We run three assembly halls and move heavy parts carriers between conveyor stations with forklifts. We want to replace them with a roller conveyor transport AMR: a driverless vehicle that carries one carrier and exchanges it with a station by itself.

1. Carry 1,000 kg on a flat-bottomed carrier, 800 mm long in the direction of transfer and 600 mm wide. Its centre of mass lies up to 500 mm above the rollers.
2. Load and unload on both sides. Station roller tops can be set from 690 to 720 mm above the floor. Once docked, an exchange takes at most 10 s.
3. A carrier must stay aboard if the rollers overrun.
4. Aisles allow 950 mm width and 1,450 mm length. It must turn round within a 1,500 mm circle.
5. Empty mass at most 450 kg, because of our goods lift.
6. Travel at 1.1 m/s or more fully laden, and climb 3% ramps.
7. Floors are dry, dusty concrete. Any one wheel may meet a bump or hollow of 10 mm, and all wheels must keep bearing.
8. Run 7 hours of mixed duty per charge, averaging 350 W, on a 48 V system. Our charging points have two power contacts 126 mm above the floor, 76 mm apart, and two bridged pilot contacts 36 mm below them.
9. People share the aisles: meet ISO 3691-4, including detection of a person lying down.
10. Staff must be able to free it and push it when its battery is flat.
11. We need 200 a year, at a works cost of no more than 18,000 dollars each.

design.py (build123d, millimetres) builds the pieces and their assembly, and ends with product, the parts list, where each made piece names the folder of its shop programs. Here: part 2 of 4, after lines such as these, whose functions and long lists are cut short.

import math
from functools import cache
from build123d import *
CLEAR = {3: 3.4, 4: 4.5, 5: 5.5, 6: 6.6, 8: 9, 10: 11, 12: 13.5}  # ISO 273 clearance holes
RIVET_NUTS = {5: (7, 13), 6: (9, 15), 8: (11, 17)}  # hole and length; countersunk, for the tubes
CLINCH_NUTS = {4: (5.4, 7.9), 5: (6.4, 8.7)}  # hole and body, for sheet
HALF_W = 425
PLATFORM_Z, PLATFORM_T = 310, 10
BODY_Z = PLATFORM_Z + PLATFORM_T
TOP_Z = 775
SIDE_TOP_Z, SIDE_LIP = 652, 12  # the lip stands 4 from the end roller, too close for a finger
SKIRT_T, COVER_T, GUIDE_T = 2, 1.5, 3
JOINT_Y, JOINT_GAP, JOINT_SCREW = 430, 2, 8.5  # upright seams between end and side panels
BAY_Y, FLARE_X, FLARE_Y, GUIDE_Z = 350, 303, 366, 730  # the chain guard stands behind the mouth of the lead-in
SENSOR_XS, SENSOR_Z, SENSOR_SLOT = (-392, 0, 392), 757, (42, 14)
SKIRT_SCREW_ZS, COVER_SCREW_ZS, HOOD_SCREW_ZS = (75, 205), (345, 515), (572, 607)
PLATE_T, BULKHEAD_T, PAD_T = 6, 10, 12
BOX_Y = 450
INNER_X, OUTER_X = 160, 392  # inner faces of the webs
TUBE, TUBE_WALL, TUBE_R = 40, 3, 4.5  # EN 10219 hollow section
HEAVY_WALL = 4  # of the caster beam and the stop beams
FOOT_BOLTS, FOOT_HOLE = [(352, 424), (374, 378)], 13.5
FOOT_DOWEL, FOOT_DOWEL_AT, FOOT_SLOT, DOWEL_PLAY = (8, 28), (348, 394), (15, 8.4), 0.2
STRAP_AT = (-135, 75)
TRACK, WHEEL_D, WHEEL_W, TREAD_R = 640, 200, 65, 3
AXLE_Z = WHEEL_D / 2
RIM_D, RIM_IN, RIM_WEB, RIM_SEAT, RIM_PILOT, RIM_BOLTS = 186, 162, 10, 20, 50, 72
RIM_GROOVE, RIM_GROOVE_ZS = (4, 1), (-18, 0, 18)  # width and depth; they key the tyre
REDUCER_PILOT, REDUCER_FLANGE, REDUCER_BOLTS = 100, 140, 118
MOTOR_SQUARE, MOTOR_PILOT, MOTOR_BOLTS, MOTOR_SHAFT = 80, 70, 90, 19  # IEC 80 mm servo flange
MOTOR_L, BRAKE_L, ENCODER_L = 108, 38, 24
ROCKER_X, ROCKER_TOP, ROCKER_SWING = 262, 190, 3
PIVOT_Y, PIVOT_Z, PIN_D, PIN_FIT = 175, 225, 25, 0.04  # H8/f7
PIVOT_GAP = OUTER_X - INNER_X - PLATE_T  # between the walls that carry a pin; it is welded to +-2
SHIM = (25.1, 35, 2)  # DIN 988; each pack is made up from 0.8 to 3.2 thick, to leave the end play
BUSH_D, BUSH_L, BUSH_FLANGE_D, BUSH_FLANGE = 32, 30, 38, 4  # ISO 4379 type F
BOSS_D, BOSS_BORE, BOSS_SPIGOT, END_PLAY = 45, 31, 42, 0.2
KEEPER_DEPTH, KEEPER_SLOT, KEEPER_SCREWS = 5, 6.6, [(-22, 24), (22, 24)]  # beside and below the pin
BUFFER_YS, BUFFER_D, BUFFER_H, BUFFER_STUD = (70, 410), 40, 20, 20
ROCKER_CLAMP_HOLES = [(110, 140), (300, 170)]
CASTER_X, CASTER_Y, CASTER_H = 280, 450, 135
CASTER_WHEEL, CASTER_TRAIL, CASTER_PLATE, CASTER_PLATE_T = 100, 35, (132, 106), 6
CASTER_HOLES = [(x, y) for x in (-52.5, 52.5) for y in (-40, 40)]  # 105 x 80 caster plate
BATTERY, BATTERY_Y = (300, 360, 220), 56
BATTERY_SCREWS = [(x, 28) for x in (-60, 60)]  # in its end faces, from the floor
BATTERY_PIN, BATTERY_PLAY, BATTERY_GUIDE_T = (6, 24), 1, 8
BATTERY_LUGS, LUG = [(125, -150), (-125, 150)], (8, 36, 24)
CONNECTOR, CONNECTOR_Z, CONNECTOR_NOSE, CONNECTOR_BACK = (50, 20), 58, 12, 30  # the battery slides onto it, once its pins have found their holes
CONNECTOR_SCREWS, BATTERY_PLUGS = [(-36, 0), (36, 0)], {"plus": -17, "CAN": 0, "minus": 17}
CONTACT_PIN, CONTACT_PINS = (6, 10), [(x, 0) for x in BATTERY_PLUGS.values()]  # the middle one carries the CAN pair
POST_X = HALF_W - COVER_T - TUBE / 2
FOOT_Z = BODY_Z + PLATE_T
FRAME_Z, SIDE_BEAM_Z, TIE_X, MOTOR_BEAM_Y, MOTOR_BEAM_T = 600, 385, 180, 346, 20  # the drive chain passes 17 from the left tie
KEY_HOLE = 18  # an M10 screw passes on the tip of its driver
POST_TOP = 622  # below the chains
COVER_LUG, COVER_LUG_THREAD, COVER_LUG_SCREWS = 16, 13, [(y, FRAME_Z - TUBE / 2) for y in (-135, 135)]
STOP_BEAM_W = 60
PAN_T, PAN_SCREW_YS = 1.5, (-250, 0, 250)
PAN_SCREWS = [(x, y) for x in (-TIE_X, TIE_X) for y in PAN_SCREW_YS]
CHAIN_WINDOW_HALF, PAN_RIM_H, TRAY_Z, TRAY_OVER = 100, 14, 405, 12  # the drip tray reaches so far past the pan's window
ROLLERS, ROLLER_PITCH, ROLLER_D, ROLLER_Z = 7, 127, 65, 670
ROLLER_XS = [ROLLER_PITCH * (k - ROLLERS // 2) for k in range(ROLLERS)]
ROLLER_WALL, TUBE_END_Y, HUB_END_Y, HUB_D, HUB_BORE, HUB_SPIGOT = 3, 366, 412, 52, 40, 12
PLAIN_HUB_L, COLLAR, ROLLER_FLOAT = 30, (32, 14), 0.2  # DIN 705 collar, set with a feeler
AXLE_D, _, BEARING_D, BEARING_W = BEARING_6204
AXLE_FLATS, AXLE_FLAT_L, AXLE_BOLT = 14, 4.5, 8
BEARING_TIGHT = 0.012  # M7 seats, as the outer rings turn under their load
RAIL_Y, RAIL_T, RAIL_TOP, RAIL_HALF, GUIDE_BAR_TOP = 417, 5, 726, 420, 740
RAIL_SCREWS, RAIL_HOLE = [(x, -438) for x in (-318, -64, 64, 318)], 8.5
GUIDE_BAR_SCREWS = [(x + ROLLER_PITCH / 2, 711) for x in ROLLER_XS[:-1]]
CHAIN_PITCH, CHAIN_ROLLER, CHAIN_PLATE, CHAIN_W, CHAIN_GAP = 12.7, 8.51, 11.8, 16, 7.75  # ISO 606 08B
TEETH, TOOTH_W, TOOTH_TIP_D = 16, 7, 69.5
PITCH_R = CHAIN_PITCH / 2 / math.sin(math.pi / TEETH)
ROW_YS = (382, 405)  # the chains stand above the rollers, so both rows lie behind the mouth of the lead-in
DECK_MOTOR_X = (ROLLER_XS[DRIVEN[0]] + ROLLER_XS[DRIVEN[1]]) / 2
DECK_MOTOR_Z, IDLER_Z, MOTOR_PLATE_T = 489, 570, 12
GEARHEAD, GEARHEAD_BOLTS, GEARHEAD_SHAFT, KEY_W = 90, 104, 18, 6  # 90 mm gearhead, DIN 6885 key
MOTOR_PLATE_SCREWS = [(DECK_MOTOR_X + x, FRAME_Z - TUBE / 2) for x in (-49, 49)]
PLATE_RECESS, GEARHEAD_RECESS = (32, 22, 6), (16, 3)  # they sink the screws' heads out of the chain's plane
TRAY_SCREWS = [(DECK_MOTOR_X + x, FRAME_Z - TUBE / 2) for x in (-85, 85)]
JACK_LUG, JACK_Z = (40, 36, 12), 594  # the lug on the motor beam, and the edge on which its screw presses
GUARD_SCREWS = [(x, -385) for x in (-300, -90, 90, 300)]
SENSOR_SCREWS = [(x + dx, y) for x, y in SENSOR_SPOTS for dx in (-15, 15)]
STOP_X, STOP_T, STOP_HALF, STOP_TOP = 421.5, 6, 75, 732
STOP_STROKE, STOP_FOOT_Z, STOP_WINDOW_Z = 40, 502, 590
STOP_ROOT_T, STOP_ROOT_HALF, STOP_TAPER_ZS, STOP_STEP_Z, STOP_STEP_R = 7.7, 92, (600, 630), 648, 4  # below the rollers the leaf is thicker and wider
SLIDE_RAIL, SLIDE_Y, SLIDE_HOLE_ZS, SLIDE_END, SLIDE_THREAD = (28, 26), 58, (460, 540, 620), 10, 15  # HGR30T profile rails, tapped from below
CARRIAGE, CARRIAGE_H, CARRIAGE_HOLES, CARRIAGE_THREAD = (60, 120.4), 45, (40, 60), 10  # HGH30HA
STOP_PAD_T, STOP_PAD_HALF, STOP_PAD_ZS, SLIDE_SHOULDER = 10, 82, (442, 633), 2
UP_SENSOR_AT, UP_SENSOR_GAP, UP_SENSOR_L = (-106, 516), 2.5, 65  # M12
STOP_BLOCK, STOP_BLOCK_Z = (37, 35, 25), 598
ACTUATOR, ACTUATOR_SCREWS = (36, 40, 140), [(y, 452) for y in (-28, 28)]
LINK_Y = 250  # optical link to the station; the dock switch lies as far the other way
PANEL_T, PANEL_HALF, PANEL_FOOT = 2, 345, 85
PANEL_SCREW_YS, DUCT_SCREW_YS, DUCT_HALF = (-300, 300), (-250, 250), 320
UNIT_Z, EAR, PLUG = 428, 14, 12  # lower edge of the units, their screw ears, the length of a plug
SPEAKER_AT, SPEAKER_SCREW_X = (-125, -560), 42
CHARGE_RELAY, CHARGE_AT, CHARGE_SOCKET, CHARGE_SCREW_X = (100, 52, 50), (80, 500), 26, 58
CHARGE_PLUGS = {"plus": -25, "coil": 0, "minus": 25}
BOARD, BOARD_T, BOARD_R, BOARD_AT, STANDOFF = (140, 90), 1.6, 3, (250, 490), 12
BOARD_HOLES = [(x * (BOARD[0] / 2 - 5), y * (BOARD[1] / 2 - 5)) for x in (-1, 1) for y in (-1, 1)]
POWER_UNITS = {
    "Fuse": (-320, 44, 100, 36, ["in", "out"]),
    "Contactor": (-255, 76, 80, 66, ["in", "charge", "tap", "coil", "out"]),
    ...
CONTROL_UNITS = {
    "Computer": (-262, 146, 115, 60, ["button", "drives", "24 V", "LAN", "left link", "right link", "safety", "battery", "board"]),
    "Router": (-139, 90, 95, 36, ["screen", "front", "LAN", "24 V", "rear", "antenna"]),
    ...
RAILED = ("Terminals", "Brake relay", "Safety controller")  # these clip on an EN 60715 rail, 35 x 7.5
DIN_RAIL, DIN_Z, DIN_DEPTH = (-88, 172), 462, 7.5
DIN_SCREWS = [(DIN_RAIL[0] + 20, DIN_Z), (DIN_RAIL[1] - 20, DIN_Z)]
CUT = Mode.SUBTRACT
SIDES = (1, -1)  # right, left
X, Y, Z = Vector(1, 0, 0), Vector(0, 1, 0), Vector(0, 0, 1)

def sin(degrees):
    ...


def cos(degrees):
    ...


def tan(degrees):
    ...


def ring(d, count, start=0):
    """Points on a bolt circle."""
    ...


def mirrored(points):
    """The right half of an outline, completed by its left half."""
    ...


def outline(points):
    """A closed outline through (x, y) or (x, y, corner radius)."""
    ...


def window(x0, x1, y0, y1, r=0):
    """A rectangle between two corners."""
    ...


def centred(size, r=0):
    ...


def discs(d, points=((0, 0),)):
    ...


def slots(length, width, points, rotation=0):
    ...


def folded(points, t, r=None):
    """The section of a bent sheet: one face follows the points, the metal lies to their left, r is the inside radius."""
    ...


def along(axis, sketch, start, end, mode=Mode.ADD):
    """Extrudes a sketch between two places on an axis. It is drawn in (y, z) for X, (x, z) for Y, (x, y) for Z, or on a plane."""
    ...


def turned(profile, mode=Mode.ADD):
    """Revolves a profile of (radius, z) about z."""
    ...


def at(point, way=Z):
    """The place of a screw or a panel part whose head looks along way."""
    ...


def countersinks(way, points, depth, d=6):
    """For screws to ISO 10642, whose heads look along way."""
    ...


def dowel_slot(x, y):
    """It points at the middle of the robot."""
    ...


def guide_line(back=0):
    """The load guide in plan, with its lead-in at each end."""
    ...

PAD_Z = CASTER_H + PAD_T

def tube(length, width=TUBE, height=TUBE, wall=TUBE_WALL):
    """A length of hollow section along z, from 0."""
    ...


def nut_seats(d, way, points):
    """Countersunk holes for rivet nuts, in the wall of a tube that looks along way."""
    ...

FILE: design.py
def make_battery():
    w, l, h = BATTERY
    with BuildPart() as part:
        along("Z", centred((w, l), 10), 0, h)
        chamfer(part.edges().group_by(Axis.Z)[-1], 4)
        along("Y", Pos(0, CONNECTOR_Z) * centred((2 * CONNECTOR_SCREWS[1][0] + 14, CONNECTOR[1] + 8), 4), -l / 2, 3 - l / 2, CUT)
        along("Y", Pos(0, CONNECTOR_Z) * centred([size + 1 for size in CONNECTOR], 3), -l / 2, CONNECTOR_NOSE + 1 - l / 2, CUT)  # its sunken socket
        along("Y", Pos(0, CONNECTOR_Z) * discs(CONTACT_PIN[0], CONTACT_PINS), -l / 2, CONNECTOR_NOSE + CONTACT_PIN[1] + 1 - l / 2, CUT)  # no finger reaches its live contacts
        for x, y in BATTERY_LUGS:  # for a hoist
            along("X", window(y - LUG[1] / 2, y + LUG[1] / 2, h - 8, h + LUG[2], 6) - discs(14, [(y, h + LUG[2] / 2)]), x - LUG[0] / 2, x + LUG[0] / 2)
        along("Z", window(-70, 70, l / 2 - 10, l / 2 + 24, 8) - window(-60, 60, 0, l / 2 + 16), 160, 176)  # handle
        with Locations(*[at((x, -l / 2, z), -Y) for x, z in BATTERY_SCREWS]):  # locating pins, coned over half their length
            d, length = BATTERY_PIN
            Cylinder(d / 2, length / 2, align=(Align.CENTER, Align.CENTER, Align.MIN))
            with Locations((0, 0, length / 2)):
                Cone(d / 2, 1, length / 2, align=(Align.CENTER, Align.CENTER, Align.MIN))
        along("Y", discs(6, BATTERY_SCREWS), l / 2 - 14, l / 2, CUT)
    return part.part


def make_antistatic_strap():
    with BuildPart() as part:
        along("X", window(-12, 12, -STRAP_AT[1], 12, 3) - discs(CLEAR[6]), 0, 3)
    return part.part


# ================================================================ rockers, wheels and casters
BOSS_HALF = PIVOT_GAP / 2 - SHIM[2] - END_PLAY - BUSH_FLANGE
BOSS_X = OUTER_X - PIVOT_GAP / 2
PIN_PAST = 8  # into the far wall
KEEPER_AT = PIN_PAST + PIVOT_GAP + PLATE_T  # the slot's place on the pin
PIN_L = KEEPER_AT + 14
PLATE_OUT = ROCKER_X + PAD_T - TRACK / 2  # from here on z runs outward from the middle of the wheel
MOTOR_FACE = PLATE_OUT - PAD_T - 2
MOTOR_PLUGS = {"motor": 34, "brake": -18, "encoder": -BRAKE_L - 12}  # from the stator's back
SUN_ROOM = [(MOTOR_PILOT / 2, MOTOR_FACE), (MOTOR_PILOT / 2, MOTOR_FACE + 4), (17.1, MOTOR_FACE + 4), (17.1, -26.1), (21.1, -26.1), (21.1, -18)]  # in a reducer's housing
SUN_POCKET = [(0, -1.8), (9.2, -1.8), (9.2, -17.8)]  # in its carrier
PLUG_TOP = MOTOR_SQUARE / 2 + PLUG


def make_rocker_plate():
    r, pad = REDUCER_FLANGE / 2, CASTER_Y - CASTER_PLATE[1] / 2 - 3
    with BuildPart() as part:
        crest = [(350, ROCKER_TOP, 60), (PIVOT_Y + 35, PIVOT_Z + 45, 40), (PIVOT_Y - 40, PIVOT_Z + 45, 30), (BUFFER_YS[0] + 40, ROCKER_TOP, 12)]
        shape = [(-r, AXLE_Z - r), (35, AXLE_Z - r, 60), (PIVOT_Y, CASTER_H, 80), (pad, CASTER_H), (pad, PAD_Z), (CASTER_Y + 46, PAD_Z), (CASTER_Y + 46, PAD_Z + 10),
                 (CASTER_Y + 10, ROCKER_TOP, 20), *crest, (40, ROCKER_TOP, 20), (15, AXLE_Z + r, 20), (-r, AXLE_Z + r)]
        along("X", (outline(shape) & window(0, 2 * CASTER_Y, 0, PLATFORM_Z)) + discs(2 * r, [(0, AXLE_Z)]), 0, PAD_T)
        along("X", discs(REDUCER_PILOT, [(0, AXLE_Z)]) + discs(BOSS_SPIGOT, [(PIVOT_Y, PIVOT_Z)]), 0, PAD_T, CUT)
        along("X", Pos(0, AXLE_Z) * discs(CLEAR[8], ring(REDUCER_BOLTS, 6)) + discs(8.5, ROCKER_CLAMP_HOLES), 0, PAD_T, CUT)
    return part.part


BOSS_SHOULDER = ROCKER_X + PAD_T - BOSS_X  # z runs outward
BOSS_OUTSIDE = [(BOSS_SPIGOT / 2 - 1, -BOSS_HALF), (BOSS_SPIGOT / 2 - 0.03, 1 - BOSS_HALF), (BOSS_SPIGOT / 2 - 0.03, BOSS_SHOULDER), (BOSS_D / 2, BOSS_SHOULDER)]


def make_pivot_boss():
    """Its shoulder seats on a rocker plate; in the caster beam the welding jig sets it. The seats of the bushes are bored after welding."""
    r, seat = BUSH_D / 2, BOSS_HALF - BUSH_L
    end = [(r + 0.5, BOSS_HALF), (r, BOSS_HALF - 0.5), (r, seat), (BOSS_BORE / 2, seat)]
    with BuildPart() as part:
        turned([*BOSS_OUTSIDE, (BOSS_D / 2, BOSS_HALF), *end, *[(x, -z) for x, z in reversed(end)]])
    return part.part


def make_pivot_bush():
    """Self-lubricating; the flange stands on z = 0. The bore closes to H8 when it is pressed in."""
    a, b, end = (PIN_D + 0.05) / 2, (BUSH_D + 0.05) / 2, BUSH_FLANGE - BUSH_L
    with BuildPart() as part:
        turned([(a + 0.5, end), (b - 0.5, end), (b, end + 0.5), (b, 0), (BUSH_FLANGE_D / 2, 0), (BUSH_FLANGE_D / 2, BUSH_FLANGE), (a + 0.5, BUSH_FLANGE), (a, BUSH_FLANGE - 0.5), (a, end + 0.5)])
    return part.part


def make_pivot_pin():
    with BuildPart() as part:
        along("Z", discs(PIN_D - PIN_FIT), 0, PIN_L)
        chamfer(part.edges().filter_by(GeomType.CIRCLE), 1)
        along("X", window(PIN_D / 2 - KEEPER_DEPTH, PIN_D, KEEPER_AT + (PLATE_T - KEEPER_SLOT) / 2, KEEPER_AT + (PLATE_T + KEEPER_SLOT) / 2), -PIN_D, PIN_D, CUT)
    return part.part


def make_keeper():
    """DIN 15058 style: it lies in the pin's slot, which stops the pin turning and wandering."""
    with BuildPart() as part:
        x, y = KEEPER_SCREWS[1]
        along("Z", window(-x - 12, x + 12, PIN_D / 2 - KEEPER_DEPTH + 0.2, y + 12, 3) - discs(CLEAR[6], KEEPER_SCREWS), 0, PLATE_T)
    return part.part


def make_buffer():
    with BuildPart() as part:
        turned([(0, 0), (BUFFER_D / 2, 0), (BUFFER_D / 2, BUFFER_H), (4, BUFFER_H), (4, BUFFER_H + BUFFER_STUD), (0, BUFFER_H + BUFFER_STUD)])
    return part.part


RIM_HUB_D, RIM_HUB_LEAD, RIM_DRAFT = 100, 3, 2
RIM_FLOOR = RIM_SEAT - 5  # the cast face, in which the seat is sunk; the web is thick enough to feed the rim's corner as it freezes
RIM_MOUTH = RIM_IN / 2 + (RIM_FLOOR + WHEEL_W / 2) * tan(RIM_DRAFT)
RIM_KEYS = [(RIM_D / 2 - deep, z + side * RIM_GROOVE[0] / 2) for z in RIM_GROOVE_ZS for deep, side in ((0, -1), (RIM_GROOVE[1], -1), (RIM_GROOVE[1], 1), (0, 1))]


def make_wheel_rim():
    half, web, pilot = WHEEL_W / 2, RIM_SEAT + RIM_WEB, RIM_PILOT / 2
    with BuildPart() as part:
        turned([(pilot, web), (pilot, RIM_SEAT + 0.5), (pilot + 0.5, RIM_SEAT), (RIM_HUB_D / 2, RIM_SEAT), (RIM_HUB_D / 2 + RIM_HUB_LEAD, RIM_FLOOR), (RIM_IN / 2, RIM_FLOOR, 6),
                (RIM_MOUTH, -half), (RIM_D / 2, -half), *RIM_KEYS, (RIM_D / 2, web)])
        along("Z", discs(CLEAR[8], ring(RIM_BOLTS, 6)), RIM_SEAT, web, CUT)
    return part.part


def make_tyre():
    """Polyurethane, 95 Shore A, on the blasted and primed rim. The mould centres the rim on its pilot, and the tread is turned true to it."""
    half, web = WHEEL_W / 2, RIM_SEAT + RIM_WEB
    with BuildPart() as part:
        turned([(RIM_D / 2, -half), (WHEEL_D / 2, -half, TREAD_R), (WHEEL_D / 2, web, TREAD_R), (RIM_D / 2, web), *RIM_KEYS[::-1]])
    return part.part


def make_reducer_housing():
    with BuildPart() as part:
        turned([*SUN_ROOM[::-1], (REDUCER_PILOT / 2 - 0.5, MOTOR_FACE), (REDUCER_PILOT / 2 - 0.02, MOTOR_FACE + 0.5), (REDUCER_PILOT / 2 - 0.02, PLATE_OUT), (REDUCER_FLANGE / 2, PLATE_OUT),
                (REDUCER_FLANGE / 2, PLATE_OUT + 12), (53, PLATE_OUT + 12), (53, 10), (42, 10), (42, -18)])
        along("Z", discs(8, ring(REDUCER_BOLTS, 6)), PLATE_OUT, PLATE_OUT + 12, CUT)
        along("Z", discs(5, ring(MOTOR_BOLTS, 4, 45)), MOTOR_FACE, MOTOR_FACE + 13, CUT)
    return part.part


def make_reducer_sun():
    with BuildPart() as part:
        turned([(MOTOR_SHAFT / 2, MOTOR_FACE + 5), (17, MOTOR_FACE + 5), (17, -26), (21, -26), (21, -18), (9, -18), (9, -2), (0, -2), (0, MOTOR_FACE + 36), (MOTOR_SHAFT / 2, MOTOR_FACE + 36)])
        along("Z", window(0, MOTOR_SHAFT / 2 + 2.8, -KEY_W / 2, KEY_W / 2), MOTOR_FACE, MOTOR_FACE + 36, CUT)
    return part.part


def make_reducer_output():
    """The planet carrier with its wheel flange; it runs in two tapered roller bearings."""
    with BuildPart() as part:
        turned([*SUN_POCKET, (41.9, -17.8), (41.9, 10.2), (47, 10.2), (47, RIM_SEAT), (RIM_PILOT / 2 - 0.02, RIM_SEAT), (RIM_PILOT / 2 - 0.02, RIM_SEAT + 6), (0, RIM_SEAT + 6)])
        along("Z", discs(8, ring(RIM_BOLTS, 6)), RIM_SEAT - 14, RIM_SEAT, CUT)
    return part.part


def motor_plug(d, z):
    along("Y", discs(d, [(0, z)]), 30, PLUG_TOP)


def make_motor_stator(length):
    back = MOTOR_FACE - length
    with BuildPart() as part:
        with BuildSketch(Plane.XY.offset(back)):
            RegularPolygon(MOTOR_SQUARE / 2 - 1, 8, major_radius=False, rotation=22.5)
        extrude(amount=length)
        along("Z", centred((MOTOR_SQUARE, MOTOR_SQUARE), 6) - discs(CLEAR[5], ring(MOTOR_BOLTS, 4, 45)), MOTOR_FACE - 10, MOTOR_FACE)
        along("Z", discs(MOTOR_PILOT - 0.04), MOTOR_FACE, MOTOR_FACE + 3)
        motor_plug(22, back + MOTOR_PLUGS["motor"])
        along("Z", discs(45), back + 12, MOTOR_FACE - 16, CUT)
        along("Z", discs(MOTOR_SHAFT + 0.1), back, MOTOR_FACE + 3, CUT)
    return part.part


def make_motor_rotor(length):
    back = MOTOR_FACE - length
    with BuildPart() as part:
        along("Z", discs(MOTOR_SHAFT), back - BRAKE_L - 10, MOTOR_FACE + 35)
        along("Z", discs(44), back + 12.2, MOTOR_FACE - 16.2)
        along("X", slots(25, KEY_W, [(0, MOTOR_FACE + 20)], 90), 0, MOTOR_SHAFT / 2 + 2.5)  # key
    return part.part


def make_motor_brake():
    """Brake and encoder are drawn from the stator's back."""
    with BuildPart() as part:
        along("Z", discs(76) - discs(MOTOR_SHAFT + 0.5), -BRAKE_L, 0)
        motor_plug(14, MOTOR_PLUGS["brake"])
    return part.part


def make_motor_encoder():
    with BuildPart() as part:
        turned([(0, -BRAKE_L - ENCODER_L), (34, -BRAKE_L - ENCODER_L, 4), (35, -BRAKE_L), (10, -BRAKE_L), (10, -BRAKE_L - 11), (0, -BRAKE_L - 11)])
        motor_plug(14, MOTOR_PLUGS["encoder"])
    return part.part


def make_caster_plate():
    under = CASTER_H - CASTER_PLATE_T
    with BuildPart() as part:
        along("Z", centred(CASTER_PLATE, 8) - discs(CLEAR[10], CASTER_HOLES), under, CASTER_H)
        turned([(0, under), (42, under), (42, under - 10), (10, under - 10), (10, under - 16), (15, under - 16), (15, under - 20), (0, under - 20)])  # upper race and king pin
    return part.part


def make_caster_fork():
    under = CASTER_H - CASTER_PLATE_T
    with BuildPart() as part:
        along("Z", discs(80), under - 24, under - 10.1)
        along("X", outline([(-30, under - 24), (CASTER_TRAIL - 18, CASTER_WHEEL / 2 - 18, 12), (CASTER_TRAIL + 18, CASTER_WHEEL / 2 - 18, 12), (38, under - 24)]), -7, 7)
        along("X", discs(15, [(CASTER_TRAIL, CASTER_WHEEL / 2)]), -35, 35)
        for s in SIDES:
            along("X", discs(24, [(CASTER_TRAIL, CASTER_WHEEL / 2)]), s * 31.2, s * 35)
        turned([(0, under - 10), (10.05, under - 10), (10.05, under - 15.9), (15.1, under - 15.9), (15.1, under - 20.1), (0, under - 20.1)], CUT)
    return part.part


def make_caster_wheel():
    with BuildPart() as part:
        turned([(7.55, 7.2), (15, 7.2), (15, 9), (CASTER_WHEEL / 2, 9, 3), (CASTER_WHEEL / 2, 35, 3), (38, 35), (35, 31), (7.55, 31)])
    return part.part


# ================================================================ upper frame
BEAM_HALF = JOINT_Y - TUBE / 2
LINK_SCREWS = (-32, 32)
PAD_X = STOP_X - STOP_ROOT_T - CARRIAGE_H  # the face that carries a stop's rails and actuator
STOP_BEAM_X = PAD_X - STOP_PAD_T - STOP_BEAM_W / 2
SLIDE_SCREWS = [(s * SLIDE_Y, z) for s in SIDES for z in SLIDE_HOLE_ZS]


def make_frame_foot():
    """Its bolt holes are drilled after welding, from the corner pads' jig, which finds the frame by the dowels' slots."""
    x = POST_X + TUBE / 2
    with BuildPart() as part:
        along("Z", outline([(x, BOX_Y, 3), (332, BOX_Y, 3), (332, 395), (352, 358), (x, 358, 3)]) - discs(FOOT_HOLE, FOOT_BOLTS), -PLATE_T / 2, PLATE_T / 2)
        along("Z", dowel_slot(*FOOT_DOWEL_AT), -PLATE_T / 2, PLATE_T / 2, CUT)
    return part.part


def make_frame_post():
    with BuildPart() as part:
        tube(POST_TOP - FOOT_Z)
        nut_seats(5, X, [(TUBE / 2, s * JOINT_SCREW, z - FOOT_Z) for s in SIDES for z in COVER_SCREW_ZS] + [(TUBE / 2, 0, z - FOOT_Z) for z in HOOD_SCREW_ZS])
    return part.part


def make_cross_beam():
    half = POST_X - TUBE / 2
    with BuildPart() as part:
        tube(2 * half)
        nut_seats(6, Y, [(JOINT_Y + y, TUBE / 2, half + x) for x, y in RAIL_SCREWS])
        nut_seats(5, -X, [(-TUBE / 2, 0, half - x) for x, z in TRAY_SCREWS])
        along("X", discs(KEY_HOLE, [(0, half - x) for x, z in MOTOR_PLATE_SCREWS]), -TUBE / 2, TUBE / 2, CUT)  # a key reaches the motor plate's screws from the rear
        along("Y", discs(KEY_HOLE, [(JOINT_Y - FOOT_BOLTS[0][1], half + s * FOOT_BOLTS[0][0]) for s in SIDES]), -TUBE / 2, TUBE / 2, CUT)  # and the frame bolts from above
    return part.part


def make_side_beam():
    """Its x looks inward and its y upward."""
    with BuildPart() as part:
        tube(2 * BEAM_HALF)
        nut_seats(5, -X, [(-TUBE / 2, 0, BEAM_HALF)])
        along("Y", discs(3, [(0, BEAM_HALF + s * LINK_Y + y) for s in SIDES for y in LINK_SCREWS]), 0, TUBE / 2, CUT)
    return part.part


def make_stop_beam():
    """S355: an overrun leaves about 120 MPa along it, and 220 beside the pad."""
    with BuildPart() as part:
        tube(2 * BEAM_HALF, STOP_BEAM_W, TUBE, HEAVY_WALL)
    return part.part


COVER_LUG_L = HALF_W - COVER_T - STOP_BEAM_X - STOP_BEAM_W / 2


def make_cover_lug():
    """Welded to a stop beam, it holds the side cover off the load stop."""
    with BuildPart() as part:
        along("Z", centred((COVER_LUG, COVER_LUG)), -COVER_LUG_L, 0)
        along("Z", discs(5), -COVER_LUG_THREAD, 0, CUT)
        along("Z", discs(4.2), -COVER_LUG_THREAD - 3, 0, CUT)
    return part.part


SHOULDER_Y = SLIDE_Y + SLIDE_RAIL[0] / 2


def stop_pad_outline():
    """With an ear for the sensor."""
    y, z = UP_SENSOR_AT
    return window(-STOP_PAD_HALF, STOP_PAD_HALF, *STOP_PAD_ZS, 3) + window(y - 16, 0, z - 16, z + 16, 3)


def make_stop_pad():
    """It is welded to its beam and then milled, before the beam goes into the frame. One rail lies on the shoulder;
    the other floats on its screws, and is tightened from behind once the leaf has been run through its stroke."""
    with BuildPart() as part:
        along("X", stop_pad_outline(), -STOP_PAD_T, SLIDE_SHOULDER)
        along("X", window(-BEAM_HALF, SHOULDER_Y, 0, TOP_Z), 0, SLIDE_SHOULDER, CUT)
        along("X", discs(CLEAR[8], SLIDE_SCREWS) + discs(5, ACTUATOR_SCREWS) + discs(12, [UP_SENSOR_AT]), -STOP_PAD_T, 0, CUT)
    return part.part


def make_deck_tie():
    with BuildPart() as part:
        tube(2 * BEAM_HALF)
        nut_seats(5, -X, [(-TUBE / 2, 0, BEAM_HALF + y) for y in PANEL_SCREW_YS])
        nut_seats(5, Y, [(0, TUBE / 2, BEAM_HALF + y) for y in PAN_SCREW_YS])
    return part.part


def make_motor_beam():
    half = TIE_X - TUBE / 2
    with BuildPart() as part:
        along("Z", centred((MOTOR_BEAM_T, TUBE)), 0, 2 * half)
        along("X", discs(10, [(0, half + x) for x, z in MOTOR_PLATE_SCREWS]), -MOTOR_BEAM_T / 2, MOTOR_BEAM_T / 2, CUT)
    return part.part


MOTOR_PLATE_Y = MOTOR_BEAM_Y + MOTOR_BEAM_T / 2
JACK_Y = MOTOR_PLATE_Y + MOTOR_PLATE_T / 2


def make_jack_lug():
    """Welded on the motor beam. Its screw tensions the drive chain, and bears the 7.4 kN with which this pulls the motor plate up."""
    width, length, thickness = JACK_LUG
    back = MOTOR_BEAM_Y - MOTOR_BEAM_T / 2
    with BuildPart() as part:
        along("Z", window(-width / 2, width / 2, back, back + length, 3) - discs(10, [(0, JACK_Y)]), 0, thickness)
    return part.part


# ================================================================ roller deck
GUARD_Y, GUARD_LOW = 370.5, 625  # between the shoulders of the hubs and the first row of chains
PAN_Y, CHAIN_WINDOW_Y = BEAM_HALF - 2, MOTOR_BEAM_Y - MOTOR_BEAM_T


def make_deck_pan():
    """A tray that catches dirt under the rollers."""
    x, y, lip, corner = STOP_X - STOP_T - 6, PAN_Y, 18, 7
    with BuildPart() as part:
        along("Y", folded([(-x, lip), (-x, 0), (x, 0), (x, lip)], PAN_T), corner - y, y - corner)
        along("X", folded([(-y, lip), (-y, 0), (y, 0), (y, lip)], PAN_T), corner - x, x - corner)
        along("Z", discs(CLEAR[5], PAN_SCREWS), 0, PAN_T, CUT)
        along("Z", window(DECK_MOTOR_X - CHAIN_WINDOW_HALF, DECK_MOTOR_X + CHAIN_WINDOW_HALF, CHAIN_WINDOW_Y, ROW_YS[0] + 14, 6), 0, PAN_T, CUT)  # for the drive chain and the motor plate
        for s in SIDES:
            along("Z", window(s * (PAD_X - STOP_PAD_T - 12), s * HALF_W, -STOP_ROOT_HALF - 4, STOP_ROOT_HALF + 4, 6), 0, lip, CUT)  # for the load stops
    return part.part


def make_pan_rim():
    """Welded round the chain's window, from the pan's rear lip and back to it, so that the pan doesn't drain there."""
    x, front, back = CHAIN_WINDOW_HALF + 2 * PAN_T, CHAIN_WINDOW_Y - 2 * PAN_T, PAN_Y - 2 * PAN_T
    with BuildPart() as part:
        along("Z", folded([(-x, back), (-x, front), (x, front), (x, back)], PAN_T), 0, PAN_RIM_H)
    return part.part


def make_drip_tray():
    """Hangs on the rear cross beam, and catches oil, dirt or a parted chain above the battery.
    Its corners are closed with sealant"""
    x, front, back, lip, corner = CHAIN_WINDOW_HALF + TRAY_OVER, CHAIN_WINDOW_Y - TRAY_OVER, BOX_Y + PAN_T, TRAY_Z + 15, 3.5
    holes = discs(CLEAR[5], TRAY_SCREWS) + discs(KEY_HOLE, MOTOR_PLATE_SCREWS)
    with BuildPart() as part:
        along("X", folded([(front, lip), (front, TRAY_Z), (back, TRAY_Z), (back, FRAME_Z - 2)], PAN_T), corner - x, x - corner)
        along("Y", folded([(-x, lip), (-x, TRAY_Z), (x, TRAY_Z), (x, lip)], PAN_T), front + corner, back - corner)
        along("Y", Pos(-DECK_MOTOR_X, 0) * holes, BOX_Y, back, CUT)
    return part.part


def make_deck_rail():
    """The axles drop into its slots, which hold them by their flats."""
    foot, half = POST_X - TUBE / 2 - 3, AXLE_FLATS / 2 + 0.15
    slot = outline(mirrored([(half, ROLLER_Z - AXLE_D), (half, RAIL_TOP - 4), (half + 2, RAIL_TOP)]))
    seat = slot & (discs(AXLE_D, [(0, ROLLER_Z)]) + window(-AXLE_D, AXLE_D, ROLLER_Z, RAIL_TOP))
    with BuildPart() as part:
        along("X", folded([(-BOX_Y, FRAME_Z), (-RAIL_Y, FRAME_Z), (-RAIL_Y, RAIL_TOP)], RAIL_T), -RAIL_HALF, RAIL_HALF)
        for s in SIDES:
            along("Y", window(s * foot, s * (RAIL_HALF + 20), FRAME_Z - 20, POST_TOP + 4, 3), -BOX_Y, -BAY_Y, CUT)  # clears the posts
        along("Y", discs(5, GUIDE_BAR_SCREWS) + [Pos(x, 0) * seat for x in ROLLER_XS], -RAIL_Y - RAIL_T, -RAIL_Y, CUT)
        along("Z", discs(RAIL_HOLE, RAIL_SCREWS), FRAME_Z, FRAME_Z + RAIL_T, CUT)  # with room to set the deck midway between the load stops
    return part.part


def make_guide_bar():
    """Backs a load guide and carries the sensors."""
    back, under, line = -RAIL_Y - RAIL_T, GUIDE_BAR_TOP - RAIL_T, guide_line(GUIDE_T + 1)
    with BuildPart() as part:
        along("X", folded([(back, RAIL_TOP - 28), (back, under), (-BAY_Y, under)], RAIL_T), -RAIL_HALF, RAIL_HALF)
        along("Z", outline([*line, (line[-1][0], 0), (line[0][0], 0)]) + discs(4, GUARD_SCREWS + SENSOR_SCREWS), under, GUIDE_BAR_TOP, CUT)
        along("Y", discs(CLEAR[5], GUIDE_BAR_SCREWS), back - RAIL_T, back, CUT)
    return part.part


def make_chain_guard():
    """Hangs in front of both rows of chains. Its tongues reach down between the hubs, and it lifts off them together with its guide bar."""
    under, r, end = GUIDE_BAR_TOP - RAIL_T, HUB_D / 2 + 2, RAIL_HALF + 1
    with BuildPart() as part:
        along("X", folded([(-GUARD_Y, GUARD_LOW), (-GUARD_Y, under), (6 - RAIL_Y, under)], 2), -RAIL_HALF, RAIL_HALF)
        along("Y", discs(2 * r, [(x, ROLLER_Z) for x in ROLLER_XS]) + [window(x - r, x + r, 0, ROLLER_Z) for x in ROLLER_XS], -BOX_Y, -BAY_Y, CUT)
        along("Y", window(-DECK_MOTOR_X - 13, 13 - DECK_MOTOR_X, 0, JACK_Z + 46), -BOX_Y, -BAY_Y, CUT)  # for the jack screw's head
        for s in SIDES:
            along("Y", window(s * 378, s * end, GUIDE_Z - 3, GUIDE_BAR_TOP), -BOX_Y, -BAY_Y, CUT)  # passes under the lead-in
            along("Y", window(s * ROLLER_XS[-1], s * end, 0, SIDE_TOP_Z), -BOX_Y, -BAY_Y, CUT)  # the side cover's lip closes the rest
        along("Z", discs(CLEAR[4], GUARD_SCREWS), under - 2, under, CUT)
    return part.part


def make_roller_tube():
    with BuildPart() as part:
        along("Z", discs(ROLLER_D) - discs(ROLLER_D - 2 * ROLLER_WALL), -TUBE_END_Y, TUBE_END_Y)
    return part.part


AXLE_THREAD, AXLE_END = 18, RAIL_Y + AXLE_FLAT_L
AXLE_LEAD_IN = [(AXLE_D / 2, AXLE_END - 1.5), (AXLE_D / 2 - 0.4, AXLE_END)]


def make_roller_axle():
    """The shoulders of its flats set the rails' distance."""
    with BuildPart() as part:
        turned([(0, -AXLE_END), *[(r, -z) for r, z in AXLE_LEAD_IN[::-1]], *AXLE_LEAD_IN, (0, AXLE_END)])
        for s in SIDES:
            along("Z", centred((2 * AXLE_D, 2 * AXLE_D)) - centred((AXLE_FLATS, 2 * AXLE_D)), s * RAIL_Y, s * AXLE_END, CUT)
            along("Z", discs(AXLE_BOLT), s * AXLE_END, s * (AXLE_END - AXLE_THREAD), CUT)
            along("Z", discs(6.8), s * AXLE_END, s * (AXLE_END - AXLE_THREAD - 4), CUT)
    return part.part


HUB_L, SPIGOT_D = HUB_END_Y - TUBE_END_Y, ROLLER_D - 2 * ROLLER_WALL - 0.4  # z runs outward from the tube's end
SEAT_R = (BEARING_D - BEARING_TIGHT) / 2

def hub_inside(length):
    return [(SEAT_R + 0.5, length), (SEAT_R, length - 0.5), (SEAT_R, length - BEARING_W), (HUB_BORE / 2, length - BEARING_W)]


def hub_profile(length):
    """Outside and inside of a roller's hub."""
    outside = [(SPIGOT_D / 2 - 1, -HUB_SPIGOT), (SPIGOT_D / 2, 1 - HUB_SPIGOT), (SPIGOT_D / 2, 0), (ROLLER_D / 2 - 0.5, 0), (ROLLER_D / 2 - 0.5, 3), (HUB_D / 2, 3), (HUB_D / 2, length - 0.5), (HUB_D / 2 - 0.5, length)]
    return outside, [*hub_inside(length), (HUB_BORE / 2, -HUB_SPIGOT)]


def make_plain_hub():
    with BuildPart() as part:
        turned(sum(hub_profile(PLAIN_HUB_L), []))
    return part.part


@cache
def sprocket():
    """ISO 606 teeth: a seat for each roller, and flanks struck from the neighbouring seats."""
    seat, step = CHAIN_ROLLER / 2 + 0.15, 360 / TEETH
    flank = CHAIN_PITCH - seat
    here, beside = (Vector(p) for p in ring(2 * PITCH_R, TEETH)[:2])
    start = here + (beside - here) * (seat / CHAIN_PITCH)
    tip = step - math.degrees(math.acos((PITCH_R ** 2 + (TOOTH_TIP_D / 2) ** 2 - flank ** 2) / (PITCH_R * TOOTH_TIP_D)))
    end = Vector(cos(tip), sin(tip)) * (TOOTH_TIP_D / 2)
    low = lambda p: Vector(p.X, -p.Y)
    with BuildSketch(mode=Mode.PRIVATE) as gap:
        with BuildLine():
            ThreePointArc(low(start), here - X * seat, start)
            middle = beside + (start + end - beside * 2).normalized() * flank
            ThreePointArc(start, middle, end)
            ThreePointArc(low(start), low(middle), low(end))
            Polyline(end, end * 1.1, low(end) * 1.1, low(end))
        make_face()
    with BuildSketch(mode=Mode.PRIVATE) as teeth:
        Circle(TOOTH_TIP_D / 2)
        with PolarLocations(0, TEETH):
            add(gap.sketch, mode=CUT)
    return teeth.sketch


ROWS = [y - TUBE_END_Y for y in ROW_YS]


def make_sprocket_hub():
    with BuildPart() as part:
        turned(sum(hub_profile(HUB_L), []))
        for z in ROWS:
            along("Z", sprocket() - discs(HUB_D - 2), z - TOOTH_W / 2, z + TOOTH_W / 2)
    return part.part


SPACER_D, SPACER_BORE, SPACER_L = 25, AXLE_D + 0.25, RAIL_Y - HUB_END_Y


def make_roller_spacer():
    with BuildPart() as part:
        along("Z", discs(SPACER_D) - discs(SPACER_BORE), 0, SPACER_L)
    return part.part


def make_shaft_collar():
    """Set against the front spacer, it takes up the errors of sawn tube and welds; the rear spacer lies on its rail, so the sprockets stand in line."""
    outside, width = COLLAR
    with BuildPart() as part:
        along("Z", discs(outside) - discs(AXLE_D + 0.03), 0, width)
        chamfer(part.edges().filter_by(GeomType.CIRCLE), 0.5)
        along("Y", discs(6, [(0, width / 2)]), 0, outside, CUT)
    return part.part


def make_inner_ring(bore, race, outside, width):
    with BuildPart() as part:
        along("Z", discs(race) - discs(bore), 0, width)
        along("Z", discs(outside) - discs(race - 1.6), width / 2 - 2, width / 2 + 2, CUT)  # the balls' groove
    return part.part


def make_outer_ring(bore, race, outside, width):
    lip, land = race / 2 + 0.05, (outside - race + bore) / 2
    with BuildPart() as part:
        turned([(lip, 0.3), (land, 0.3), (land, 0), (outside / 2, 0), (outside / 2, width), (land, width), (land, width - 0.3), (lip, width - 0.3)])
        along("Z", discs(race + 2) - discs(race - 1.5), width / 2 - 1.97, width / 2 + 1.97)
    return part.part


def chain(wheels):
    """A closed roller chain round wheels (x, y, pitch radius), taken anticlockwise; one with a negative radius lies outside the loop."""
    spans = []
    for (xa, ya, ra), (xb, yb, rb) in zip(wheels, wheels[1:] + wheels[:1]):
        spans.append(math.degrees(math.atan2(yb - ya, xb - xa) - math.asin((rb - ra) / math.hypot(xb - xa, yb - ya))) - 90)
    step, wraps = 360 / TEETH, []
    for k, (x, y, r) in enumerate(wheels):
        come, leave = spans[k - 1], spans[k]
        way = 1 if r > 0 else -1
        seats = range(round(come / step), round((come + (leave - come) % (way * 360)) / step) + way, way)
        wraps.append([Vector(x + r * cos(n * step), y + r * sin(n * step)) for n in seats])
    pins = []
    for wrap, after in zip(wraps, wraps[1:] + wraps[:1]):
        links = round((after[0] - wrap[-1]).length / CHAIN_PITCH)
        pins += wrap + [wrap[-1] + (after[0] - wrap[-1]) * (n / links) for n in range(1, links)]
    pins = [(p.X, p.Y) for p in pins]
    with BuildSketch(mode=Mode.PRIVATE) as plates:
        add(discs(CHAIN_PLATE, pins))
        for a, b in zip(pins, pins[1:] + pins[:1]):
            with Locations(((a[0] + b[0]) / 2, (a[1] + b[1]) / 2)):
                Rectangle(math.dist(a, b), CHAIN_ROLLER + 0.5, rotation=math.degrees(math.atan2(b[1] - a[1], b[0] - a[0])))
    with BuildPart() as part:
        along("Y", discs(CHAIN_ROLLER, pins), -CHAIN_GAP / 2, CHAIN_GAP / 2)
        for s in SIDES:
            along("Y", plates.sketch, s * CHAIN_GAP / 2, s * CHAIN_W / 2)
    return part.part


def make_roller_chain():
    return chain([(0, 0, PITCH_R), (ROLLER_PITCH, 0, PITCH_R)])


def make_drive_chain():
    """From the motor over both middle rollers, and down between them under the idler."""
    return chain([(0, DECK_MOTOR_Z - ROLLER_Z, PITCH_R), (ROLLER_PITCH / 2, 0, PITCH_R), (0, IDLER_Z - ROLLER_Z, -PITCH_R), (-ROLLER_PITCH / 2, 0, PITCH_R)])


IDLER_SPIGOT = 25
MOTOR_PLATE_TOP, MOTOR_PLATE_SLOTS = FRAME_Z + 2 - DECK_MOTOR_Z, [(x - DECK_MOTOR_X, z - DECK_MOTOR_Z) for x, z in MOTOR_PLATE_SCREWS]


def motor_plate_outline():
    notch = JACK_LUG[0] / 2 + 3
    plate = window(-68, 68, -55, MOTOR_PLATE_TOP, 6) - window(-notch, notch, JACK_Z - DECK_MOTOR_Z, MOTOR_PLATE_TOP + 10, 3)
    return plate - discs(41) - discs(CLEAR[8], ring(GEARHEAD_BOLTS, 4, 45)) - slots(21, CLEAR[10], MOTOR_PLATE_SLOTS, 90)


def make_motor_plate():
    """It slides on its slots under the jack screw."""
    with BuildPart() as part:
        along("Y", motor_plate_outline() - discs(IDLER_SPIGOT, [(0, IDLER_Z - DECK_MOTOR_Z)]), 0, MOTOR_PLATE_T)
        along("Y", slots(*PLATE_RECESS[:2], MOTOR_PLATE_SLOTS, 90), MOTOR_PLATE_T - PLATE_RECESS[2], MOTOR_PLATE_T, CUT)
        along("Y", discs(GEARHEAD_RECESS[0], ring(GEARHEAD_BOLTS, 4, 45)), MOTOR_PLATE_T - GEARHEAD_RECESS[1], MOTOR_PLATE_T, CUT)
    return part.part


# Twice the chain's pull, 4.9 kN at the peak, lies on the idler: its 6204 (6.55 kN static) stands in the chain's plane.
IDLER_END = ROW_YS[0] + BEARING_W / 2 - MOTOR_PLATE_Y  # from the gearhead's face
IDLER_L, IDLER_COLLAR, IDLER_THREAD = BEARING_W + 3, 28, 17
IDLER_ROW, IDLER_INSIDE = IDLER_L - BEARING_W / 2, [*hub_inside(IDLER_L), (HUB_BORE / 2, 0)]
IDLER_TOP, IDLER_JOURNAL, IDLER_TIGHT = IDLER_END - 0.5, AXLE_D - 0.01, 0.04
IDLER_AXLE = [(IDLER_JOURNAL / 2 - 0.5, IDLER_TOP), (IDLER_JOURNAL / 2, IDLER_TOP - 0.5), (IDLER_JOURNAL / 2, IDLER_END - BEARING_W), (IDLER_COLLAR / 2, IDLER_END - BEARING_W),
              (IDLER_COLLAR / 2, MOTOR_PLATE_T), ((IDLER_SPIGOT + IDLER_TIGHT) / 2, MOTOR_PLATE_T), ((IDLER_SPIGOT + IDLER_TIGHT) / 2, 1), ((IDLER_SPIGOT + IDLER_TIGHT) / 2 - 0.5, 0.5)]


def make_idler_sprocket():
    """Keeps the drive chain wrapped round both middle rollers."""
    with BuildPart() as part:
        turned([(HUB_D / 2, 0), (HUB_D / 2, IDLER_L), *IDLER_INSIDE])
        along("Z", sprocket() - discs(HUB_D - 2), IDLER_ROW - TOOTH_W / 2, IDLER_ROW + TOOTH_W / 2)
    return part.part


def make_idler_axle():
    """Pressed into the motor plate up to its collar."""
    with BuildPart() as part:
        turned([(0, IDLER_TOP), *IDLER_AXLE, (0, IDLER_AXLE[-1][1])])
        along("Z", discs(AXLE_BOLT), IDLER_TOP - IDLER_THREAD, IDLER_TOP, CUT)
        along("Z", discs(6.8), IDLER_TOP - IDLER_THREAD - 4, IDLER_TOP, CUT)
    return part.part


SHAFT_STEP, SHAFT_END, KEY_L = 13, 38.5, 20


def make_gearhead_housing():
    with BuildPart() as part:
        along("Z", centred((GEARHEAD, GEARHEAD), 6), MOTOR_FACE, 0)
        along("Z", discs(40), 0, 4)
        turned([*SUN_ROOM, (30.1, -18), (30.1, -5.9), (12.55, -5.9), (12.55, 4), (0, 4), (0, MOTOR_FACE)], CUT)
        along("Z", discs(8, ring(GEARHEAD_BOLTS, 4, 45)), -14, 0, CUT)
        along("Z", discs(5, ring(MOTOR_BOLTS, 4, 45)), MOTOR_FACE, MOTOR_FACE + 13, CUT)
    return part.part


def make_gearhead_shaft():
    """The planet carrier with its keyed shaft."""
    seat = GEARHEAD_SHAFT / 2 - 0.01
    with BuildPart() as part:
        turned([*SUN_POCKET, (30, -17.8), (30, -6), (12.5, -6), (12.5, SHAFT_STEP), (seat, SHAFT_STEP), (seat, SHAFT_END), (0, SHAFT_END)])
        along("X", slots(KEY_L, KEY_W, [(0, (SHAFT_STEP + SHAFT_END) / 2)], 90), GEARHEAD_SHAFT / 2 - 3.5, GEARHEAD_SHAFT, CUT)
        along("Z", discs(6), SHAFT_END - 14, SHAFT_END, CUT)
    return part.part


def make_key():
    with BuildPart() as part:
        along("X", slots(KEY_L, KEY_W, [(0, (SHAFT_STEP + SHAFT_END) / 2)], 90), GEARHEAD_SHAFT / 2 - 3.5, GEARHEAD_SHAFT / 2 + 2.5)
    return part.part


PINION_L, PINION_HUB, PINION_ROW, KEYWAY_TO = 26, 40, ROW_YS[0] - MOTOR_PLATE_Y - SHAFT_STEP, GEARHEAD_SHAFT / 2 + 2.8


def make_motor_sprocket():
    bore = GEARHEAD_SHAFT / 2
    with BuildPart() as part:
        turned([(bore + 0.5, 0), (PINION_HUB / 2, 0), (PINION_HUB / 2, PINION_L - 0.5), (PINION_HUB / 2 - 0.5, PINION_L), (bore, PINION_L), (bore, 0.5)])
        along("Z", sprocket() - discs(PINION_HUB - 2), PINION_ROW - TOOTH_W / 2, PINION_ROW + TOOTH_W / 2)
        along("Z", window(0, KEYWAY_TO, -KEY_W / 2, KEY_W / 2), 0, PINION_L, CUT)
    return part.part


def make_washer(bore, outside, thickness):
    with BuildPart() as part:
        along("Z", discs(outside) - discs(bore), 0, thickness)
    return part.part


def make_load_sensor():
    with BuildPart() as part:
        along("Z", centred((46, 22), 2) - discs(CLEAR[4], [(-15, 0), (15, 0)]), 0, 26)
        along("Y", slots(SENSOR_SLOT[0], SENSOR_SLOT[1], [(0, SENSOR_Z - GUIDE_BAR_TOP)]), 11, 11.5)  # lens
        along("Y", discs(9, [(0, 13)]), -17, -11)
    return part.part


def make_reflector():
    with BuildPart() as part:
        along("Z", centred((46, 22)) - discs(CLEAR[4], [(-15, 0), (15, 0)]), 0, 3)
        along("Z", window(-23, 23, 7, 11), 3, 26)
    return part.part


# ================================================================ load stops
# Their x runs outward from the pad's face. The rollers back the load off a stop before it is lowered.
CARRIAGE_Z = STOP_FOOT_Z + CARRIAGE[1] / 2
CARRIAGE_SCREWS = [(a * CARRIAGE_HOLES[0] / 2, CARRIAGE_Z + b * CARRIAGE_HOLES[1] / 2) for a in SIDES for b in SIDES]
STOP_SCREWS = [(s * SLIDE_Y + y, z) for s in SIDES for y, z in CARRIAGE_SCREWS]
BLOCK_SCREWS = [(y, STOP_BLOCK_Z + STOP_BLOCK[2] / 2) for y in (-10, 10)]
ROD_X, ACTUATOR_TOP, ACTUATOR_PLUG_Z = ACTUATOR[0] / 2, STOP_BLOCK_Z - STOP_STROKE, 430
LEAF_X = CARRIAGE_H + STOP_ROOT_T  # the leaf's outer face


def leaf_outline():
    """With a flag at its foot, which stands before the sensor only when the stop is up."""
    (low, high), (y, z) = STOP_TAPER_ZS, UP_SENSOR_AT
    side = [(STOP_ROOT_HALF, STOP_FOOT_Z, 5), (STOP_ROOT_HALF, low, 20), (STOP_HALF, high, 20), (STOP_HALF, STOP_TOP, 5)]
    return outline(mirrored(side)) + window(y - 12, 0, STOP_FOOT_Z, z + 8, 3)


def make_load_stop():
    """A spring leaf, milled flat on its inner face."""
    with BuildPart() as part:
        along("X", leaf_outline(), CARRIAGE_H, LEAF_X)
        along("Y", window(0, LEAF_X - STOP_T, STOP_STEP_Z, TOP_Z, STOP_STEP_R), -STOP_ROOT_HALF, STOP_ROOT_HALF, CUT)  # it passes the end roller
        countersinks(X, [(LEAF_X, *p) for p in STOP_SCREWS], STOP_ROOT_T, 8)
        countersinks(X, [(LEAF_X, *p) for p in BLOCK_SCREWS], STOP_ROOT_T)
    return part.part


def make_up_sensor():
    """It is screwed through the pad, and locked at its gap."""
    tip = CARRIAGE_H - UP_SENSOR_GAP
    with BuildPart() as part:
        turned([(0, tip), (5.5, tip), (6, tip - 0.5), (6, tip - UP_SENSOR_L), (5, tip - UP_SENSOR_L), (5, tip - UP_SENSOR_L - PLUG), (0, tip - UP_SENSOR_L - PLUG)])
    return part.part


def slide_section(play=0):
    """A profile rail, with the waist in which the balls run."""
    half, top = SLIDE_RAIL[0] / 2 + play, SLIDE_RAIL[1] + play
    side = [(0, half), (9, half), (12, half - 3), (16 - play, half - 3), (19 - play, half), (top, half)]
    return outline([*side, *[(x, -y) for x, y in reversed(side)]])


def make_slide_rail():
    holes = [(0, z) for z in SLIDE_HOLE_ZS]
    with BuildPart() as part:
        along("Z", slide_section(), SLIDE_HOLE_ZS[0] - SLIDE_END, SLIDE_HOLE_ZS[-1] + SLIDE_END)
        along("X", discs(8, holes), 0, SLIDE_THREAD, CUT)
    return part.part


def make_carriage():
    """An overrun tilts each with 750 N m."""
    width, length = CARRIAGE
    with BuildPart() as part:
        along("Z", window(6, CARRIAGE_H, -width / 2, width / 2, 1) - slide_section(0.04), CARRIAGE_Z - length / 2, CARRIAGE_Z + length / 2)
        along("X", discs(8, CARRIAGE_SCREWS), CARRIAGE_H - CARRIAGE_THREAD, CARRIAGE_H, CUT)
    return part.part


BLOCK_THREAD = 15


def make_stop_block():
    """Joins the leaf to the actuator's rod."""
    length, width, height = STOP_BLOCK
    with BuildPart() as part:
        along("Z", window(CARRIAGE_H - length, CARRIAGE_H, -width / 2, width / 2) - discs(CLEAR[6], [(ROD_X, 0)]), STOP_BLOCK_Z, STOP_BLOCK_Z + height)
        along("X", discs(6, BLOCK_SCREWS), CARRIAGE_H - BLOCK_THREAD, CARRIAGE_H, CUT)
        along("X", discs(5, BLOCK_SCREWS), CARRIAGE_H - BLOCK_THREAD - 3, CARRIAGE_H, CUT)
    return part.part


ROD_NUT_Z = ACTUATOR_TOP - 25  # the top of the lead screw's nut, which ends the stroke upward


def make_actuator_case():
    depth, width, length = ACTUATOR
    y, z = ACTUATOR_SCREWS[1]
    with BuildPart() as part:
        along("Z", window(0, depth, -width / 2, width / 2, 3), ACTUATOR_TOP - length, ACTUATOR_TOP)
        along("X", window(-y - 7, y + 7, z - 9, z + 9, 3) - discs(CLEAR[5], ACTUATOR_SCREWS), 0, 5)
        along("X", discs(12, [(0, ACTUATOR_PLUG_Z)]), -PLUG, 0)
        along("Z", discs(12.1, [(ROD_X, 0)]), ROD_NUT_Z, ACTUATOR_TOP, CUT)
        along("Z", discs(18.2, [(ROD_X, 0)]), ROD_NUT_Z - STOP_STROKE - 14, ROD_NUT_Z, CUT)
    return part.part


def make_actuator_rod():
    with BuildPart() as part:
        along("Z", discs(12, [(ROD_X, 0)]), ROD_NUT_Z, STOP_BLOCK_Z)
        along("Z", discs(18, [(ROD_X, 0)]), ROD_NUT_Z - 12, ROD_NUT_Z)
        along("Z", discs(6, [(ROD_X, 0)]), STOP_BLOCK_Z - 13, STOP_BLOCK_Z, CUT)
    return part.part


def side_unit(face):
    """Stands on a side beam and looks out at the station."""
    along("Z", centred((34, 50), 3), 0, 34)
    along("Z", centred((20, 78), 3) - discs(CLEAR[3], [(0, y) for y in LINK_SCREWS]), 0, 3)
    along("X", face, 17, 18)
    along("X", discs(10, [(0, 18)]), -17 - PLUG, 0)


def make_optical_link():
    with BuildPart() as part:
        side_unit(slots(36, 12, [(0, 18)]))
    return part.part


def make_dock_switch():
    """Made only by the coded tag of a station."""
    with BuildPart() as part:
        side_unit(window(-13, 13, 12, 24, 2))
    return part.part


# ================================================================ electrics
UNITS = POWER_UNITS | CONTROL_UNITS
DUCT_W, DUCT_H = PANEL_FOOT - 6, 56


def unit_screws(name):
    """A unit's two ears, in its own frame: x along the plate, y up from its lower edge, z out of the plate."""
    return [] if name in RAILED else [(0, -PLUG - EAR / 2), (0, UNITS[name][2] + EAR / 2)]


def unit_plugs(name):
    """Where each plug leaves the lower face, as (x, z); they stand 14 apart at least, in as few rows as hold them."""
    _, width, _, depth, plugs = UNITS[name]
    row = math.ceil(len(plugs) / math.ceil(len(plugs) / (width // 14)))
    return {plug: (width * ((k % row + 0.5) / row - 0.5), 18 + 22 * (k // row)) for k, plug in enumerate(plugs)}


def panel_screws(units):
    return [(units[name][0] + x, UNIT_Z + y) for name in units for x, y in unit_screws(name)]


def panel(units, more=()):
    with BuildPart(mode=Mode.PRIVATE) as part:
        along("X", folded([(BODY_Z, PANEL_FOOT), (BODY_Z, -PANEL_T), (FRAME_Z - 5, -PANEL_T)], PANEL_T), -PANEL_HALF, PANEL_HALF)
        along("Z", discs(CLINCH_NUTS[4][0], [*panel_screws(units), *more]) + discs(CLEAR[5], [(y, FRAME_Z - TUBE / 2) for y in PANEL_SCREW_YS]), -PANEL_T, 0, CUT)
        along("Y", discs(CLEAR[5], [(y, PANEL_FOOT / 2) for y in DUCT_SCREW_YS]), BODY_Z, BODY_Z + PANEL_T, CUT)
    return part.part


def make_power_plate():
    return panel(POWER_UNITS)


def make_control_plate():
    with BuildPart() as part:
        add(panel(CONTROL_UNITS, DIN_SCREWS))
        along("Z", Pos(*BOARD_AT) * discs(4.2, BOARD_HOLES), -PANEL_T, 0, CUT)
    return part.part


def unit_fittings(name):
    """Plugs, and ears or the claw for the rail."""
    _, width, height, _, _ = UNITS[name]
    along("Y", discs(13, list(unit_plugs(name).values())), -PLUG, 0)
    if name in RAILED:
        y = DIN_Z - UNIT_Z
        along("X", window(-PLUG, height, 0, 4) + window(y - 13.7, y + 13.7, 0, DIN_DEPTH) + window(y - 17.6, y + 17.6, DIN_DEPTH - 1.05, DIN_DEPTH), -width, width, CUT)
    else:
        along("Z", window(-14, 14, -PLUG - EAR, height + EAR, 3), 0, 3)
        along("Z", discs(CLEAR[4], unit_screws(name)), 0, 3, CUT)


def make_unit(name, fins=0, seams=0):
    """A housed unit; drives and computer have cooling fins, modular ones the seams between their slices."""
    _, width, height, depth, _ = UNITS[name]
    with BuildPart() as part:
        along("Z", window(-width / 2, width / 2, 0, height, 3), 0, depth)
        for count, gap, deep in ((fins, 5, 7), (seams, 1, 2)):
            for k in range(1, count + 1):
                x = width * (k / (count + 1) - 0.5)
                along("Z", window(x - gap / 2, x + gap / 2, 0, height), depth - deep, depth, CUT)
        unit_fittings(name)
    return part.part


def make_contactor():
    _, width, height, depth, _ = UNITS["Contactor"]
    with BuildPart() as part:
        along("Z", window(-width / 2, width / 2, 0, height, 6), 0, 30)
        along("Z", discs(width - 10, [(0, height / 2)]), 30, depth)
        fillet(part.edges().group_by(Axis.Z)[-1], 4)
        unit_fittings("Contactor")
    return part.part


def make_din_rail():
    with BuildPart() as part:
        along("X", outline(mirrored([(13.5, 0), (13.5, DIN_DEPTH - 1), (17.5, DIN_DEPTH - 1), (17.5, DIN_DEPTH), (12.5, DIN_DEPTH), (12.5, 1)])), *DIN_RAIL)
        along("Z", discs(CLEAR[4], [(x, 0) for x, z in DIN_SCREWS]), 0, 1, CUT)
    return part.part


def make_cable_duct():
    with BuildPart() as part:
        along("Y", outline(mirrored([(DUCT_W / 2, 0), (DUCT_W / 2, DUCT_H), (DUCT_W / 2 - 2, DUCT_H), (DUCT_W / 2 - 2, 2)])), -DUCT_HALF, DUCT_HALF)
        with BuildSketch(Plane.YZ):
            with Locations((0, DUCT_H)):
                with GridLocations(40, 0, DUCT_HALF // 20 - 1, 1):
                    Rectangle(8, 80)
        extrude(amount=DUCT_W, both=True, mode=CUT)
        along("Z", discs(CLEAR[5], [(0, y) for y in DUCT_SCREW_YS]), 0, 2, CUT)
    return part.part


def make_sounder():
    with BuildPart() as part:
        along("Z", slots(2 * SPEAKER_SCREW_X + 14, 20, [(0, 0)]) - discs(CLEAR[4], [(s * SPEAKER_SCREW_X, 0) for s in SIDES]), 0, 3)
        turned([(0, 0), (33, 0), (33, 16), (20, 28), (6, 28), (6, 34), (0, 34)])
        turned([(0, 0), (27, 0), (8, 12), (0, 12)], CUT)
    return part.part


def make_charge_relay():
    """Its keyed socket looks down through the platform, behind the scanner's field."""
    length, width, height = CHARGE_RELAY
    with BuildPart() as part:
        along("Z", centred((length, width), 4), 0, height)
        along("Z", centred((2 * CHARGE_SCREW_X + 14, 24), 3) - discs(CLEAR[4], [(s * CHARGE_SCREW_X, 0) for s in SIDES]), 0, 3)
        along("Z", discs(13, [(x, 0) for x in CHARGE_PLUGS.values()]), height, height + PLUG)
        along("Z", discs(CHARGE_SOCKET), -PLUG, 0)
        along("Z", discs(CHARGE_SOCKET - 4) - window(-1.5, 1.5, 8, 12), -PLUG, -2, CUT)
    return part.part


def make_interface_board():
    with BuildPart() as part:
        along("Z", centred(BOARD, BOARD_R) - discs(3.2, BOARD_HOLES), 0, BOARD_T)
    return part.part


# ================================================================ standard parts
HEADS = {"ISO4762": {4: (7, 4, 3), 5: (8.5, 5, 4), 6: (10, 6, 5), 8: (13, 8, 6), 10: (16, 10, 8)},  # across, high, key
         "ISO7380": {3: (5.7, 1.65, 2), 4: (7.6, 2.2, 2.5), 5: (9.5, 2.75, 3), 6: (10.5, 3.3, 4), 8: (14, 4.4, 5), 10: (17.5, 5.5, 6)},
         "ISO4017": {8: (13, 5.3, 0)}, "ISO10642": {6: (13.44, 3.72, 4), 8: (17.92, 4.96, 5)}, "ISO4026": {6: (6, 5.6, 3)}}


def make_rivet_nut(d):
    """As set: its head lies flush, and its body has bulged behind the wall."""
    r, length = RIVET_NUTS[d][0] / 2, RIVET_NUTS[d][1]
    with BuildPart() as part:
        turned([(d / 2, 0), (r + 1, 0), (r, -1), (r, -TUBE_WALL), (r + 1.2, -TUBE_WALL), (r + 1.2, -TUBE_WALL - 1.4), (r, -TUBE_WALL - 1.4), (r, -length), (d / 2, -length)])
    return part.part


def make_clinch_nut(d):
    shank, body = CLINCH_NUTS[d]
    with BuildPart() as part:
        turned([(d / 2, -0.9), (shank / 2, -0.9), (shank / 2, 0), (body / 2, 0), (body / 2, 2), (d / 2, 2)])
    return part.part


def make_dowel(d, length):
    with BuildPart() as part:
        along("Z", discs(d), 0, length)
        chamfer(part.edges().filter_by(GeomType.CIRCLE), d / 10)
    return part.part
